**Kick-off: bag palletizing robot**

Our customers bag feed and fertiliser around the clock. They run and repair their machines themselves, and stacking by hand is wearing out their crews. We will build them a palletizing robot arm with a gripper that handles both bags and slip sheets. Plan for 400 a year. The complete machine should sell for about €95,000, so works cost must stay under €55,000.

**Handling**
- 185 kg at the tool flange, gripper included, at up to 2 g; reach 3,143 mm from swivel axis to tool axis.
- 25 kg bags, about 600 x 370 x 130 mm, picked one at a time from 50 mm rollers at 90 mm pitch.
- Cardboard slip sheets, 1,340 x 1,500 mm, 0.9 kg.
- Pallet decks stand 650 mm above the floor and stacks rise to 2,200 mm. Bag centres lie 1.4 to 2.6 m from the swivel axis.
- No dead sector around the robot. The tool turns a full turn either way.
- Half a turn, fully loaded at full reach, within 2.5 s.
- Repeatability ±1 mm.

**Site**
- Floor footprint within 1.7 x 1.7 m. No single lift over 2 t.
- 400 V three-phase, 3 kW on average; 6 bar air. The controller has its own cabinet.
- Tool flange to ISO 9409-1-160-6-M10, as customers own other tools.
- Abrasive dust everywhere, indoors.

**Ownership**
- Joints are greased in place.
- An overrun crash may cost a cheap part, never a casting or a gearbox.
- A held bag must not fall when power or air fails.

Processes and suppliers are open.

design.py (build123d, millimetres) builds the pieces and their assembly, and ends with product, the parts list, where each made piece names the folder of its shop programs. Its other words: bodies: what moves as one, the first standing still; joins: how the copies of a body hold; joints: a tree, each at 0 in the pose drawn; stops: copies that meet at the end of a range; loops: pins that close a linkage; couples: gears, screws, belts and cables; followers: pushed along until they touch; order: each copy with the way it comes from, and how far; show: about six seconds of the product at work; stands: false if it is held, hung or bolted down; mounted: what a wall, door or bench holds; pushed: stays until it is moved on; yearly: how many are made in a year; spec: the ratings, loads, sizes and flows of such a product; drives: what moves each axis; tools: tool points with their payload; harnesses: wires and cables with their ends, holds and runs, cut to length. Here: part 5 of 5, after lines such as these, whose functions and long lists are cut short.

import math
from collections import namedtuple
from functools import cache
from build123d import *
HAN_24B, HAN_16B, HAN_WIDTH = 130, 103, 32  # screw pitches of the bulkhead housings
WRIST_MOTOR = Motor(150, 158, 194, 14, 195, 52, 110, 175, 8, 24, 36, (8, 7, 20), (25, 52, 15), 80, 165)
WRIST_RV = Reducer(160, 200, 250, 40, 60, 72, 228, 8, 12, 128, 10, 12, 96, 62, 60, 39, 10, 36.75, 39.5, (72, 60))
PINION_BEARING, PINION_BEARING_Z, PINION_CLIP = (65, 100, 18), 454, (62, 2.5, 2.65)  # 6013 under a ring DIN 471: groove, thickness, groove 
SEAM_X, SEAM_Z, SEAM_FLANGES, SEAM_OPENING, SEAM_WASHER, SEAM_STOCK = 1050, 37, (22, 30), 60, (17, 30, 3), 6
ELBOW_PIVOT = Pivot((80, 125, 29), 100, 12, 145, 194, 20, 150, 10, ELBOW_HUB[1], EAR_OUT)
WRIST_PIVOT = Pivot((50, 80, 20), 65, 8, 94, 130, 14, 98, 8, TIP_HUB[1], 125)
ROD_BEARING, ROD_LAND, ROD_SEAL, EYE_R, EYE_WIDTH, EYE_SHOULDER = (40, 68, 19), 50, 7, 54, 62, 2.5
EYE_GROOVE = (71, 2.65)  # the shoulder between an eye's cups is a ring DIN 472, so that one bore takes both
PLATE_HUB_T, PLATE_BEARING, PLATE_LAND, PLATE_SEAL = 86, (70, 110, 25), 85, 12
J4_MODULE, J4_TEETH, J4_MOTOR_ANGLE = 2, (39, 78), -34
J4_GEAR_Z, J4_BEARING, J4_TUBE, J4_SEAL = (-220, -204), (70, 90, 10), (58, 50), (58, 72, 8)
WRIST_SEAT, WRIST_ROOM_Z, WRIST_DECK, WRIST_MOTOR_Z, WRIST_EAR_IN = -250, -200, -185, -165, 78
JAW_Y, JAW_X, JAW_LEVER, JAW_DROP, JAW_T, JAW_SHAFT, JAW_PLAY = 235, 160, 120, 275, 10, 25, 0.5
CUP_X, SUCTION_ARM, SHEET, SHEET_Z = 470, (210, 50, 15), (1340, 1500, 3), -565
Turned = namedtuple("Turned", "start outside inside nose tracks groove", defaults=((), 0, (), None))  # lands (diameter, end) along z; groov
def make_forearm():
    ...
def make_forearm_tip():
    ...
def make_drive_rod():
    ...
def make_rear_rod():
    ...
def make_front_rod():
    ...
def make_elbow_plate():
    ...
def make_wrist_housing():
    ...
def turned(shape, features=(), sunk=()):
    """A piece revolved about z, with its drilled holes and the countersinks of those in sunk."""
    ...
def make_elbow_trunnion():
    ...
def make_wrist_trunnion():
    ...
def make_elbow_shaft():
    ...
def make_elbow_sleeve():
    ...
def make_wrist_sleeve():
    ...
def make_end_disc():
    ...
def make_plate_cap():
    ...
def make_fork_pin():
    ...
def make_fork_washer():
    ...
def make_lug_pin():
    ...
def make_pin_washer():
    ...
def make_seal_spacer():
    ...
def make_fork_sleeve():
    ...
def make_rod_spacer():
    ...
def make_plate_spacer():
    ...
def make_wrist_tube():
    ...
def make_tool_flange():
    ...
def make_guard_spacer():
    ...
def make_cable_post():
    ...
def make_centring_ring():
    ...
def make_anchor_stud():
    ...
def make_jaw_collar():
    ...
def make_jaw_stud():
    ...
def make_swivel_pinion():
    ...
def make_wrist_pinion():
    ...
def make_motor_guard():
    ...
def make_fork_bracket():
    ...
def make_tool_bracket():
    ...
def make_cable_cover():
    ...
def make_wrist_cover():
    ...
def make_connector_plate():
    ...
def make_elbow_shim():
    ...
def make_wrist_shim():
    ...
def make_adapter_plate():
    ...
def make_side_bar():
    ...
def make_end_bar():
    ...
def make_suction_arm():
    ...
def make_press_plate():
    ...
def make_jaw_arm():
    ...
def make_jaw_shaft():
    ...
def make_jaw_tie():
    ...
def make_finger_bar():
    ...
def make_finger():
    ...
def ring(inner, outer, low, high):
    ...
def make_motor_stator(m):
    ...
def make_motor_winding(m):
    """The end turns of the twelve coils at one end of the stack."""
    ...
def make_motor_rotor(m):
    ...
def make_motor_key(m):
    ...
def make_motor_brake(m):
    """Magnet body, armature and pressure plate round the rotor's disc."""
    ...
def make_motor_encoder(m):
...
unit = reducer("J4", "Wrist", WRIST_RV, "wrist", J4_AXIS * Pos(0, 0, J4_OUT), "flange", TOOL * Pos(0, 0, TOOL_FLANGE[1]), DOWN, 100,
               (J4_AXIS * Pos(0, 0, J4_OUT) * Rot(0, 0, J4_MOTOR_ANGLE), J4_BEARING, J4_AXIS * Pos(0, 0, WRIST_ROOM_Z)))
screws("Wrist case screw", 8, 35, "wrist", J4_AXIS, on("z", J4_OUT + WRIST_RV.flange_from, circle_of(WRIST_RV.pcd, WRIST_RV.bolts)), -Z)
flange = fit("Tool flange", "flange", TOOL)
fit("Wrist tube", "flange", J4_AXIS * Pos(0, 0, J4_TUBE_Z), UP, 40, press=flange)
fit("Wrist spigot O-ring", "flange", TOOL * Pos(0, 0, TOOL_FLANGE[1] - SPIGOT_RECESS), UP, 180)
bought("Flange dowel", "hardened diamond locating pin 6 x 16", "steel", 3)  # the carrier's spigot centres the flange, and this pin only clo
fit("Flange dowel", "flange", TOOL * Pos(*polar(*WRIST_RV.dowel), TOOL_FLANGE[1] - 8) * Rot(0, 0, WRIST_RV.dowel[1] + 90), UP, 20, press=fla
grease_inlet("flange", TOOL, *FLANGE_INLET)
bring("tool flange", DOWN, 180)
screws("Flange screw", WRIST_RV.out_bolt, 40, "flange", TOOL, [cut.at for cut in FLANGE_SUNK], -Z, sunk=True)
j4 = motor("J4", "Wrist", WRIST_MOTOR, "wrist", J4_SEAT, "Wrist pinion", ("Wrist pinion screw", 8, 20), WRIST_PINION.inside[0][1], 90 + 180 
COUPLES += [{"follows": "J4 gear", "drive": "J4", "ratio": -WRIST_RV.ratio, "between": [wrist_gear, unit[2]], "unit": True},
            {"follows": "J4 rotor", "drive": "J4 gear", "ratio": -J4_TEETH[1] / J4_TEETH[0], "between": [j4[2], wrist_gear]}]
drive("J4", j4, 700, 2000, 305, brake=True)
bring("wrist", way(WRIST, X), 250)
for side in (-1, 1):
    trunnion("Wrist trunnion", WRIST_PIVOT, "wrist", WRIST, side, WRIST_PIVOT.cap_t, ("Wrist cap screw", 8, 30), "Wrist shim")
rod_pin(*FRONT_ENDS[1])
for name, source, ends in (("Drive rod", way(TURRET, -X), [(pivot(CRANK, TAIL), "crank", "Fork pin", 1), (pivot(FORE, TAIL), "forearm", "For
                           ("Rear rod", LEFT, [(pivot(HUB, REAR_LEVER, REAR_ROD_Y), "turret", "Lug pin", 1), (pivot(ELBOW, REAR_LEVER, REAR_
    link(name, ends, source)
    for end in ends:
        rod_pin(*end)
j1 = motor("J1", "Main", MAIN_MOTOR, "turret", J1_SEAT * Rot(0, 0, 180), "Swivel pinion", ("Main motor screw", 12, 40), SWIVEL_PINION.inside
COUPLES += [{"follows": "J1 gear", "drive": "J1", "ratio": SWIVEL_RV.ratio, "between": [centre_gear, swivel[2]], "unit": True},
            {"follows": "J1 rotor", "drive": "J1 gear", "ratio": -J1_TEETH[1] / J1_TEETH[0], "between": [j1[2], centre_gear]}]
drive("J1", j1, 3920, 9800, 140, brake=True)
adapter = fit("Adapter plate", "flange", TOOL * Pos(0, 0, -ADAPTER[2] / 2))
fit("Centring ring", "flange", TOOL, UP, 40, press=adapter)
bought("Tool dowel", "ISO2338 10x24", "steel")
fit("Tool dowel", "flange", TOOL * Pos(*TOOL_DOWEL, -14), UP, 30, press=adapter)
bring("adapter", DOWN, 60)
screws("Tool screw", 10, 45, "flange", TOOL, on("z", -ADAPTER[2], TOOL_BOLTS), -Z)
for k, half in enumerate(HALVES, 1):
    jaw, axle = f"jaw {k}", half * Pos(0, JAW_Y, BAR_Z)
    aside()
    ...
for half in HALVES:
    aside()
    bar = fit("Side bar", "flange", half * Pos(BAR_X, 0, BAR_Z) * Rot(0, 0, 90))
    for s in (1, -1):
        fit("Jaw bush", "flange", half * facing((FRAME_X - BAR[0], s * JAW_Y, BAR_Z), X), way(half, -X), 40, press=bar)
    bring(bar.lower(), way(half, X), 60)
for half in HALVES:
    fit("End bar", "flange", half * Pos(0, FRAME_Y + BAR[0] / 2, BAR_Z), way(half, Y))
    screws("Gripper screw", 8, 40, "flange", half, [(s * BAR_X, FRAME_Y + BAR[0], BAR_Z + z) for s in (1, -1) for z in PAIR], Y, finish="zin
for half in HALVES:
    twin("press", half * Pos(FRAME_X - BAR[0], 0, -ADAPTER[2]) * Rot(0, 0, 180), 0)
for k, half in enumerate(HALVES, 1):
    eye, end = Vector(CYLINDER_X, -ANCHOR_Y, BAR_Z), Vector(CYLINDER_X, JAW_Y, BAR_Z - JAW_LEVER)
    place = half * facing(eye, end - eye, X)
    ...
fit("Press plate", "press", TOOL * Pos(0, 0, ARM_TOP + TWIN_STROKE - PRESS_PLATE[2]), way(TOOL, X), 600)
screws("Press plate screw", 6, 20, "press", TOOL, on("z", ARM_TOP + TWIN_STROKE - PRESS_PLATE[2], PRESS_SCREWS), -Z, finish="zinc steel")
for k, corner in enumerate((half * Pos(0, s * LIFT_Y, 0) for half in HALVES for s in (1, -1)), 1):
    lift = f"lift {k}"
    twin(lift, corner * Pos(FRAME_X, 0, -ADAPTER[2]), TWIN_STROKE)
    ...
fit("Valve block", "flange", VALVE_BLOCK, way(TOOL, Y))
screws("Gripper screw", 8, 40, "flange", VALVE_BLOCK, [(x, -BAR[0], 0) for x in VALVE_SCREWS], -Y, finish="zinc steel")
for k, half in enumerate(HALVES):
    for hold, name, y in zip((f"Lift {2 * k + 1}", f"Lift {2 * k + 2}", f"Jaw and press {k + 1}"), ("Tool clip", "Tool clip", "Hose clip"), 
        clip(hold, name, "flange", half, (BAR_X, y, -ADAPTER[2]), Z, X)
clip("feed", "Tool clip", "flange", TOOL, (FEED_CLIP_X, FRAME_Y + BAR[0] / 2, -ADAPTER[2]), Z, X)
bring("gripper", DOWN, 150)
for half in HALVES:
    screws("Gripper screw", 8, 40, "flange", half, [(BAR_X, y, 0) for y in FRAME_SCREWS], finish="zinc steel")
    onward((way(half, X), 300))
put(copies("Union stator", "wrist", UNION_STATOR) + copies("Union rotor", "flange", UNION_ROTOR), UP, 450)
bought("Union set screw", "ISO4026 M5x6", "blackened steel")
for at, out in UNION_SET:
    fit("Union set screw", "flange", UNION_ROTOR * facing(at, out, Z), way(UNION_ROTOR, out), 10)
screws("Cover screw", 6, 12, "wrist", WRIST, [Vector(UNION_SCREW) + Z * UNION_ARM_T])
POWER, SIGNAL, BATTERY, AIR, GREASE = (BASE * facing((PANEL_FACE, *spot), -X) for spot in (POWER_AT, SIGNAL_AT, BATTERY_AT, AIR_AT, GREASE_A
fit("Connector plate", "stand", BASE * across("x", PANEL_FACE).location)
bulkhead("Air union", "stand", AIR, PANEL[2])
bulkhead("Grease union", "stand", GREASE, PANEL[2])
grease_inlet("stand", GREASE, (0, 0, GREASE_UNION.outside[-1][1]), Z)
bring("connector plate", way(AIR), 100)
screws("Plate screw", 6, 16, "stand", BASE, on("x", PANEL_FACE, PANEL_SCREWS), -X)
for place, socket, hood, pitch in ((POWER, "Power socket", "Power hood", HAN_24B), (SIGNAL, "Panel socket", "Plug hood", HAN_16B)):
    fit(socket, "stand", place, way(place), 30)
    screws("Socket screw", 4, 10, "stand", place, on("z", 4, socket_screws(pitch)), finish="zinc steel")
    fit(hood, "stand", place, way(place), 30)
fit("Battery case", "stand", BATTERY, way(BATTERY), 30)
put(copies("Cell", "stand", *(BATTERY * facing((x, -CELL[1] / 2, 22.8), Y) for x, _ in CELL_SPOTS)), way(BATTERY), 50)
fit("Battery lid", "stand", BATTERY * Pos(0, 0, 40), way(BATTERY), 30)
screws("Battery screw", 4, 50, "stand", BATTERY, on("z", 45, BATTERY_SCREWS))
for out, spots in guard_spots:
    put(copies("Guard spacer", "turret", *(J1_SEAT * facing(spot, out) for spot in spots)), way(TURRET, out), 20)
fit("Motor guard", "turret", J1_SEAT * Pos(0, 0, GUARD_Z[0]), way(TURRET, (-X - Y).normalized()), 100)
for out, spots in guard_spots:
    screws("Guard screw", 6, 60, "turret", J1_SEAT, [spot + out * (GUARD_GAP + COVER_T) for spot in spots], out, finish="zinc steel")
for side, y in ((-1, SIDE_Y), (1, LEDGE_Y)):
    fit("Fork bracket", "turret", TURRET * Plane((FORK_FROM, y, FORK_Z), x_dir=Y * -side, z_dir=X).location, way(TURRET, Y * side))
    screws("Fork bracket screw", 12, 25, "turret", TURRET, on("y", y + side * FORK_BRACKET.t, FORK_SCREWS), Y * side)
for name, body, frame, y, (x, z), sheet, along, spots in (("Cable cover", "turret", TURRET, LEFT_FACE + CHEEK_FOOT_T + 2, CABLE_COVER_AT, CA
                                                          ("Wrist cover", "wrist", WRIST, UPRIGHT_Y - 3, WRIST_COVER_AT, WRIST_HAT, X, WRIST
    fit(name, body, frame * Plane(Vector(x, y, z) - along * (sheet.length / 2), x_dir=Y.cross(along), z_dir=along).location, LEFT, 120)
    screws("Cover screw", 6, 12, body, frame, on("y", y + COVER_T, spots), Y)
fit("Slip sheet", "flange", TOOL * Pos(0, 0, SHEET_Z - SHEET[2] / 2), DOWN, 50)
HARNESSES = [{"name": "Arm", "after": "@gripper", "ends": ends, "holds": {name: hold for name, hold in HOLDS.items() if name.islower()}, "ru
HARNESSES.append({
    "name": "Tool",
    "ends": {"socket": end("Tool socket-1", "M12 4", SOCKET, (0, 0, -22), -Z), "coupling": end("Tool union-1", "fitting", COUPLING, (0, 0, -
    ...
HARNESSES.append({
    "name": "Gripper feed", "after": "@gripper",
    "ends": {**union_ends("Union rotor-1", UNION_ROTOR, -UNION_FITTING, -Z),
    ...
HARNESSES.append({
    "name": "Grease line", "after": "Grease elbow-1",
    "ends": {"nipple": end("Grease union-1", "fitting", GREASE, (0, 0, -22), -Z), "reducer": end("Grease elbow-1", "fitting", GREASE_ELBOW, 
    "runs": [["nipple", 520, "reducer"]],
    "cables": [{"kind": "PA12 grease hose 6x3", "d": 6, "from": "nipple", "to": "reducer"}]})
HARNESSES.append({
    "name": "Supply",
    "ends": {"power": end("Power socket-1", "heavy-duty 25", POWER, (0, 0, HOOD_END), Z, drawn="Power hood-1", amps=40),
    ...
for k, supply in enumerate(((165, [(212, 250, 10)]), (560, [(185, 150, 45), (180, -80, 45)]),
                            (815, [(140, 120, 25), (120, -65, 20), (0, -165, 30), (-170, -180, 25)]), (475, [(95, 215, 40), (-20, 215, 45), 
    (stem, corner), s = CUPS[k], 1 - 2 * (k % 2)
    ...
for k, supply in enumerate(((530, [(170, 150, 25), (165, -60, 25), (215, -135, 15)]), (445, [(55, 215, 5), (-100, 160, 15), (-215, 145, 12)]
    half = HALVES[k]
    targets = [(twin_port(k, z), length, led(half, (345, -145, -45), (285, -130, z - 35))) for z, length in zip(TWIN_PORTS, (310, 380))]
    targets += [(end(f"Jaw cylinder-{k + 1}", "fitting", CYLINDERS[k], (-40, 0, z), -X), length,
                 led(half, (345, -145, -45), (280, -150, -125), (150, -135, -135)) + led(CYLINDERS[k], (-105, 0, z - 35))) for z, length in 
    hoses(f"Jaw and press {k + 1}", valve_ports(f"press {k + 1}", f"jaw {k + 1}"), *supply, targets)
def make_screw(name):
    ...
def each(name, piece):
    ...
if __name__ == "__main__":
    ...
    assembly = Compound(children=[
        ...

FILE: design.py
        *each("Shoulder reducer gear", make_input_gear()),  # Shoulder reducer gear
        *each("Input gear screw", make_screw("Input gear screw")),  # Input gear screw
        *each("Main motor O-ring", make_o_ring(O_RINGS["Main motor O-ring"])),  # Main motor O-ring
        *each("Main motor screw", make_screw("Main motor screw")),  # Main motor screw
        *each("Forearm", make_forearm()),  # Forearm
        *each("Forearm tip", make_forearm_tip()),  # Forearm tip
        *each("Tip dowel", make_dowel(12, 30)),  # Tip dowel
        *each("Tip diamond pin", make_diamond_pin(12, 30)),  # Tip diamond pin
        *each("Tip washer", ring(*SEAM_WASHER[:2], 0, SEAM_WASHER[2])),  # Tip washer
        *each("Tip screw", make_screw("Tip screw")),  # Tip screw
        *each("Elbow sleeve", make_elbow_sleeve()),  # Elbow sleeve
        *each("Elbow end cap", make_elbow_end_cap()),  # Elbow end cap
        *each("Elbow inner ring", make_taper_ring(ELBOW_PIVOT.bearing, outer=False)),  # Elbow inner ring
        *each("Elbow outer ring", make_taper_ring(ELBOW_PIVOT.bearing, outer=True)),  # Elbow outer ring
        *each("Elbow seal", make_lip_seal(*SEALS["Elbow seal"])),  # Elbow seal
        *each("Wrist sleeve", make_wrist_sleeve()),  # Wrist sleeve
        *each("Tip inner ring", make_taper_ring(WRIST_PIVOT.bearing, outer=False)),  # Tip inner ring
        *each("Tip outer ring", make_taper_ring(WRIST_PIVOT.bearing, outer=True)),  # Tip outer ring
        *each("Tip seal", make_lip_seal(*SEALS["Tip seal"])),  # Tip seal
        *each("Cable post", make_cable_post()),  # Cable post
        *each("Plate screw", make_screw("Plate screw")),  # Plate screw
        *each("Elbow shim", make_elbow_shim()),  # Elbow shim
        *each("Elbow trunnion", make_elbow_trunnion()),  # Elbow trunnion
        *each("Elbow cap screw", make_screw("Elbow cap screw")),  # Elbow cap screw
        *each("Elbow shaft", make_elbow_shaft()),  # Elbow shaft
        *each("Elbow plate", make_elbow_plate()),  # Elbow plate
        *each("Plate inner ring", make_taper_ring(PLATE_BEARING, outer=False)),  # Plate inner ring
        *each("Plate outer ring", make_taper_ring(PLATE_BEARING, outer=True)),  # Plate outer ring
        *each("Plate spacer", make_plate_spacer()),  # Plate spacer
        *each("Plate seal", make_lip_seal(*SEALS["Plate seal"])),  # Plate seal
        *each("Front rod", make_front_rod()),  # Front rod
        *each("Rod inner ring", make_taper_ring(ROD_BEARING, outer=False)),  # Rod inner ring
        *each("Rod outer ring", make_taper_ring(ROD_BEARING, outer=True)),  # Rod outer ring
        *each("Rod seal", make_lip_seal(*SEALS["Rod seal"])),  # Rod seal
        *each("Seal spacer", make_seal_spacer()),  # Seal spacer
        *each("Rod spacer", make_rod_spacer()),  # Rod spacer
        *each("Rod circlip", make_circlip(59, EYE_GROOVE[0], EYE_SHOULDER)),  # Rod circlip
        *each("Lug pin", make_lug_pin()),  # Lug pin
        *each("Pin washer", make_pin_washer()),  # Pin washer
        *each("Pin screw", make_screw("Pin screw")),  # Pin screw
        *each("End disc", make_end_disc()),  # End disc
        *each("Plate cap", make_plate_cap()),  # Plate cap
        *each("Plate cap screw", make_screw("Plate cap screw")),  # Plate cap screw
        *each("Wrist housing", make_wrist_housing()),  # Wrist housing
        *each("Tool clip", make_clip(CLIPS["Tool clip"])),  # Tool clip
        *each("Tool bracket", make_tool_bracket()),  # Tool bracket
        *each("Wrist tube seal", make_lip_seal(*SEALS["Wrist tube seal"])),  # Wrist tube seal
        *each("Wrist reducer gear", make_centre_gear(WRIST_RV, J4_BEARING, J4_MODULE, J4_TEETH[1], [z - J4_OUT for z in J4_GEAR_Z], WRIST_ROOM_Z - J4_OUT, J4_TUBE[0] + 2)),  # Wrist reducer gear
        *each("Wrist gear inner ring", make_ball_ring(J4_BEARING, outer=False)),  # Wrist gear inner ring
        *each("Wrist gear outer ring", make_ball_ring(J4_BEARING, outer=True)),  # Wrist gear outer ring
        *each("Wrist reducer case", make_reducer_case(WRIST_RV)),  # Wrist reducer case
        *each("Wrist reducer carrier", make_reducer_carrier(WRIST_RV, J4_BEARING)),  # Wrist reducer carrier
        *each("Wrist reducer crankshaft", make_reducer_crankshaft(WRIST_RV)),  # Wrist reducer crankshaft
        *each("Wrist reducer disc", make_cycloid_disc(WRIST_RV)),  # Wrist reducer disc
        *each("Wrist reducer bearing", make_main_bearing(WRIST_RV)),  # Wrist reducer bearing
        *each("Wrist reducer seal", make_lip_seal(*output_seal(WRIST_RV))),  # Wrist reducer seal
        *each("Wrist centre outer ring", make_ball_ring(J4_BEARING, outer=True)),  # Wrist centre outer ring
        *each("Wrist centre inner ring", make_ball_ring(J4_BEARING, outer=False)),  # Wrist centre inner ring
        *each("Wrist O-ring", make_o_ring(O_RINGS["Wrist O-ring"])),  # Wrist O-ring
        *each("Wrist case screw", make_screw("Wrist case screw")),  # Wrist case screw
        *each("Tool flange", make_tool_flange()),  # Tool flange
        *each("Flange dowel", make_diamond_pin(6, 16)),  # Flange dowel
        *each("Wrist tube", make_wrist_tube()),  # Wrist tube
        *each("Wrist spigot O-ring", make_o_ring(O_RINGS["Wrist spigot O-ring"])),  # Wrist spigot O-ring
        *each("Flange screw", make_screw("Flange screw")),  # Flange screw
        *each("Union stator", make_union_stator()),  # Union stator
        *each("Union rotor", make_union_rotor()),  # Union rotor
        *each("Union set screw", make_set_screw(5, 6)),  # Union set screw
        *each("Wrist motor stator", make_motor_stator(WRIST_MOTOR)),  # Wrist motor stator
        *each("Wrist motor rotor", make_motor_rotor(WRIST_MOTOR)),  # Wrist motor rotor
        *each("Wrist motor winding", make_motor_winding(WRIST_MOTOR)),  # Wrist motor winding
        *each("Wrist motor outer ring", make_ball_ring(WRIST_MOTOR.bearing, outer=True)),  # Wrist motor outer ring
        *each("Wrist motor inner ring", make_ball_ring(WRIST_MOTOR.bearing, outer=False)),  # Wrist motor inner ring
        *each("Wrist motor brake", make_motor_brake(WRIST_MOTOR)),  # Wrist motor brake
        *each("Wrist motor encoder", make_motor_encoder(WRIST_MOTOR)),  # Wrist motor encoder
        *each("Wrist motor cap", make_motor_cap(WRIST_MOTOR)),  # Wrist motor cap
        *each("Wrist motor key", make_motor_key(WRIST_MOTOR)),  # Wrist motor key
        *each("Wrist pinion", make_wrist_pinion()),  # Wrist pinion
        *each("Wrist pinion screw", make_screw("Wrist pinion screw")),  # Wrist pinion screw
        *each("Wrist motor O-ring", make_o_ring(O_RINGS["Wrist motor O-ring"])),  # Wrist motor O-ring
        *each("Wrist motor screw", make_screw("Wrist motor screw")),  # Wrist motor screw
        *each("Wrist shim", make_wrist_shim()),  # Wrist shim
        *each("Wrist trunnion", make_wrist_trunnion()),  # Wrist trunnion
        *each("Wrist cap screw", make_screw("Wrist cap screw")),  # Wrist cap screw
        *each("Drive rod", make_drive_rod()),  # Drive rod
        *each("Fork sleeve", make_fork_sleeve()),  # Fork sleeve
        *each("Fork pin", make_fork_pin()),  # Fork pin
        *each("Fork pin screw", make_screw("Fork pin screw")),  # Fork pin screw
        *each("Fork washer", make_fork_washer()),  # Fork washer
        *each("Rear rod", make_rear_rod()),  # Rear rod
        *each("Swivel pinion", make_swivel_pinion()),  # Swivel pinion
        *each("Pinion inner ring", make_ball_ring(PINION_BEARING, outer=False)),  # Pinion inner ring
        *each("Pinion outer ring", make_ball_ring(PINION_BEARING, outer=True)),  # Pinion outer ring
        *each("Pinion circlip", make_circlip(PINION_CLIP[0], 74, PINION_CLIP[1])),  # Pinion circlip
        *each("Adapter plate", make_adapter_plate()),  # Adapter plate
        *each("Centring ring", make_centring_ring()),  # Centring ring
        *each("Tool dowel", make_dowel(10, 24)),  # Tool dowel
        *each("Tool screw", make_screw("Tool screw")),  # Tool screw
        *each("Jaw shaft", make_jaw_shaft()),  # Jaw shaft
        *each("Jaw arm", make_jaw_arm()),  # Jaw arm

        *each("Jaw tie", make_jaw_tie()),  # Jaw tie
        *each("Finger bar", make_finger_bar()),  # Finger bar
        *each("Finger", make_finger()),  # Finger
        *each("Jaw collar", make_jaw_collar()),  # Jaw collar
        *each("Side bar", make_side_bar()),  # Side bar
        *each("Jaw bush", turned(Turned(-4, [(39, 0), (32, 21)], [(JAW_SHAFT + 0.06, 21)]))),  # Jaw bush
        *each("End bar", make_end_bar()),  # End bar
        *each("Gripper screw", make_screw("Gripper screw")),  # Gripper screw
        *each("Twin cylinder", make_twin_body()),  # Twin cylinder
        *each("Twin rods", make_twin_rods()),  # Twin rods
        *each("Cylinder screw", make_screw("Cylinder screw")),  # Cylinder screw
        *each("Jaw cylinder", make_jaw_cylinder()),  # Jaw cylinder
        *each("Jaw piston", make_jaw_piston()),  # Jaw piston
        *each("Anchor stud", make_anchor_stud()),  # Anchor stud
        *each("Jaw stud", make_jaw_stud()),  # Jaw stud
        *each("Stud washer", turned(Turned(0, [(24, 2)], [(8.4, 2)]))),  # Stud washer
        *each("Anchor stud screw", make_screw("Anchor stud screw")),  # Anchor stud screw
        *each("Jaw stud screw", make_screw("Jaw stud screw")),  # Jaw stud screw
        *each("Press plate", make_press_plate()),  # Press plate
        *each("Press plate screw", make_screw("Press plate screw")),  # Press plate screw
        *each("Suction arm", make_suction_arm()),  # Suction arm
        *each("Suction arm screw", make_screw("Suction arm screw")),  # Suction arm screw
        *each("Cup cylinder", make_cup_cylinder()),  # Cup cylinder
        *each("Cup stem", make_cup_stem()),  # Cup stem
        *each("Suction cup", make_suction_cup()),  # Suction cup
        *each("Valve block", make_valve_block()),  # Valve block
        *each("Hose clip", make_clip(CLIPS["Hose clip"])),  # Hose clip
        *each("Connector plate", make_connector_plate()),  # Connector plate
        *each("Air union", make_bulkhead(AIR_UNION)),  # Air union
        *each("Grease union", make_bulkhead(GREASE_UNION)),  # Grease union
        *each("Tool union", make_bulkhead(AIR_UNION)),  # Tool union
        *each("Tool socket", make_bulkhead(TOOL_SOCKET)),  # Tool socket
        *each("Union nut", make_union_nut()),  # Union nut
        *each("Panel socket", make_panel_socket(HAN_16B)),  # Panel socket
        *each("Power socket", make_panel_socket(HAN_24B)),  # Power socket
        *each("Socket screw", make_screw("Socket screw")),  # Socket screw
        *each("Plug hood", make_plug_hood(HAN_16B)),  # Plug hood
        *each("Power hood", make_plug_hood(HAN_24B)),  # Power hood
        *each("Battery case", make_battery_case()),  # Battery case
        *each("Cell", make_dowel(*CELL)),  # Cell
        *each("Battery lid", make_battery_lid()),  # Battery lid
        *each("Battery screw", make_screw("Battery screw")),  # Battery screw
        *each("Guard spacer", make_guard_spacer()),  # Guard spacer
        *each("Motor guard", make_motor_guard()),  # Motor guard
        *each("Guard screw", make_screw("Guard screw")),  # Guard screw
        *each("Fork bracket", make_fork_bracket()),  # Fork bracket
        *each("Fork bracket screw", make_screw("Fork bracket screw")),  # Fork bracket screw
        *each("Cable cover", make_cable_cover()),  # Cable cover
        *each("Wrist cover", make_wrist_cover()),  # Wrist cover
        *each("Slip sheet", Box(*SHEET)),  # Slip sheet
    ])

ROBOT_KG = 1330
STAND_KG, GRIPPER_KG = 1780, 65

product = {
    "name": "Four-axis palletizing robot on a stand, with bag and slip-sheet gripper",
    "yearly": 400,
    "pieces": PIECES,
    "bodies": BODIES,
    "joins": JOINS,
    "joints": JOINTS,
    "stops": STOPS,
    "followers": [{"joint": "J1 stop", "between": [lever, dog], "pushed": True}],
    "loops": LOOPS,
    "couples": COUPLES,
    "drives": DRIVES,
    "tools": [{"on": "Tool flange-1", "at": point(TOOL, 0, 0, 0), "payload_kg": 185}],
    "harnesses": HARNESSES,
    "order": ORDER,
    "stands": False,
    "mounted": feet + anchors,
    "show": [{"move": {"J2": 35, "J3": 45}, "seconds": 1.2},
             {"move": {"J2": 0, "J3": 0}, "seconds": 1},
             {"move": {"J1": 185, "J4": -90, "J3": 10}, "seconds": 1.6},
             {"move": {"J2": 45, "J3": 30, "open 1": JAW_STROKE, "open 2": JAW_STROKE, "press": 100}, "seconds": 1},
             {"move": {"J2": 0, "J3": 0, "open 1": 0, "open 2": 0, "press": 0}, "seconds": 1},
             {"move": {"J1": 0, "J4": 0}, "seconds": 1.6}],
    "spec": {"volts": 400, "watts": 3000, "grams": 1000 * (ROBOT_KG + STAND_KG + GRIPPER_KG), "mates": [["Tool flange-1", "PCD 160"]],
             "loads": [{"on": "Tool flange-1", "newtons": 3630, "way": DOWN, "at": point(TOOL, 0, 0, 0)}],  # the payload at 2 g
             "flows": [{"of": "air", "bar": 6, "in": point(AIR, 0, 0, 46), "out": point(AIR, 0, 0, -20), "bore": 5}]},
}
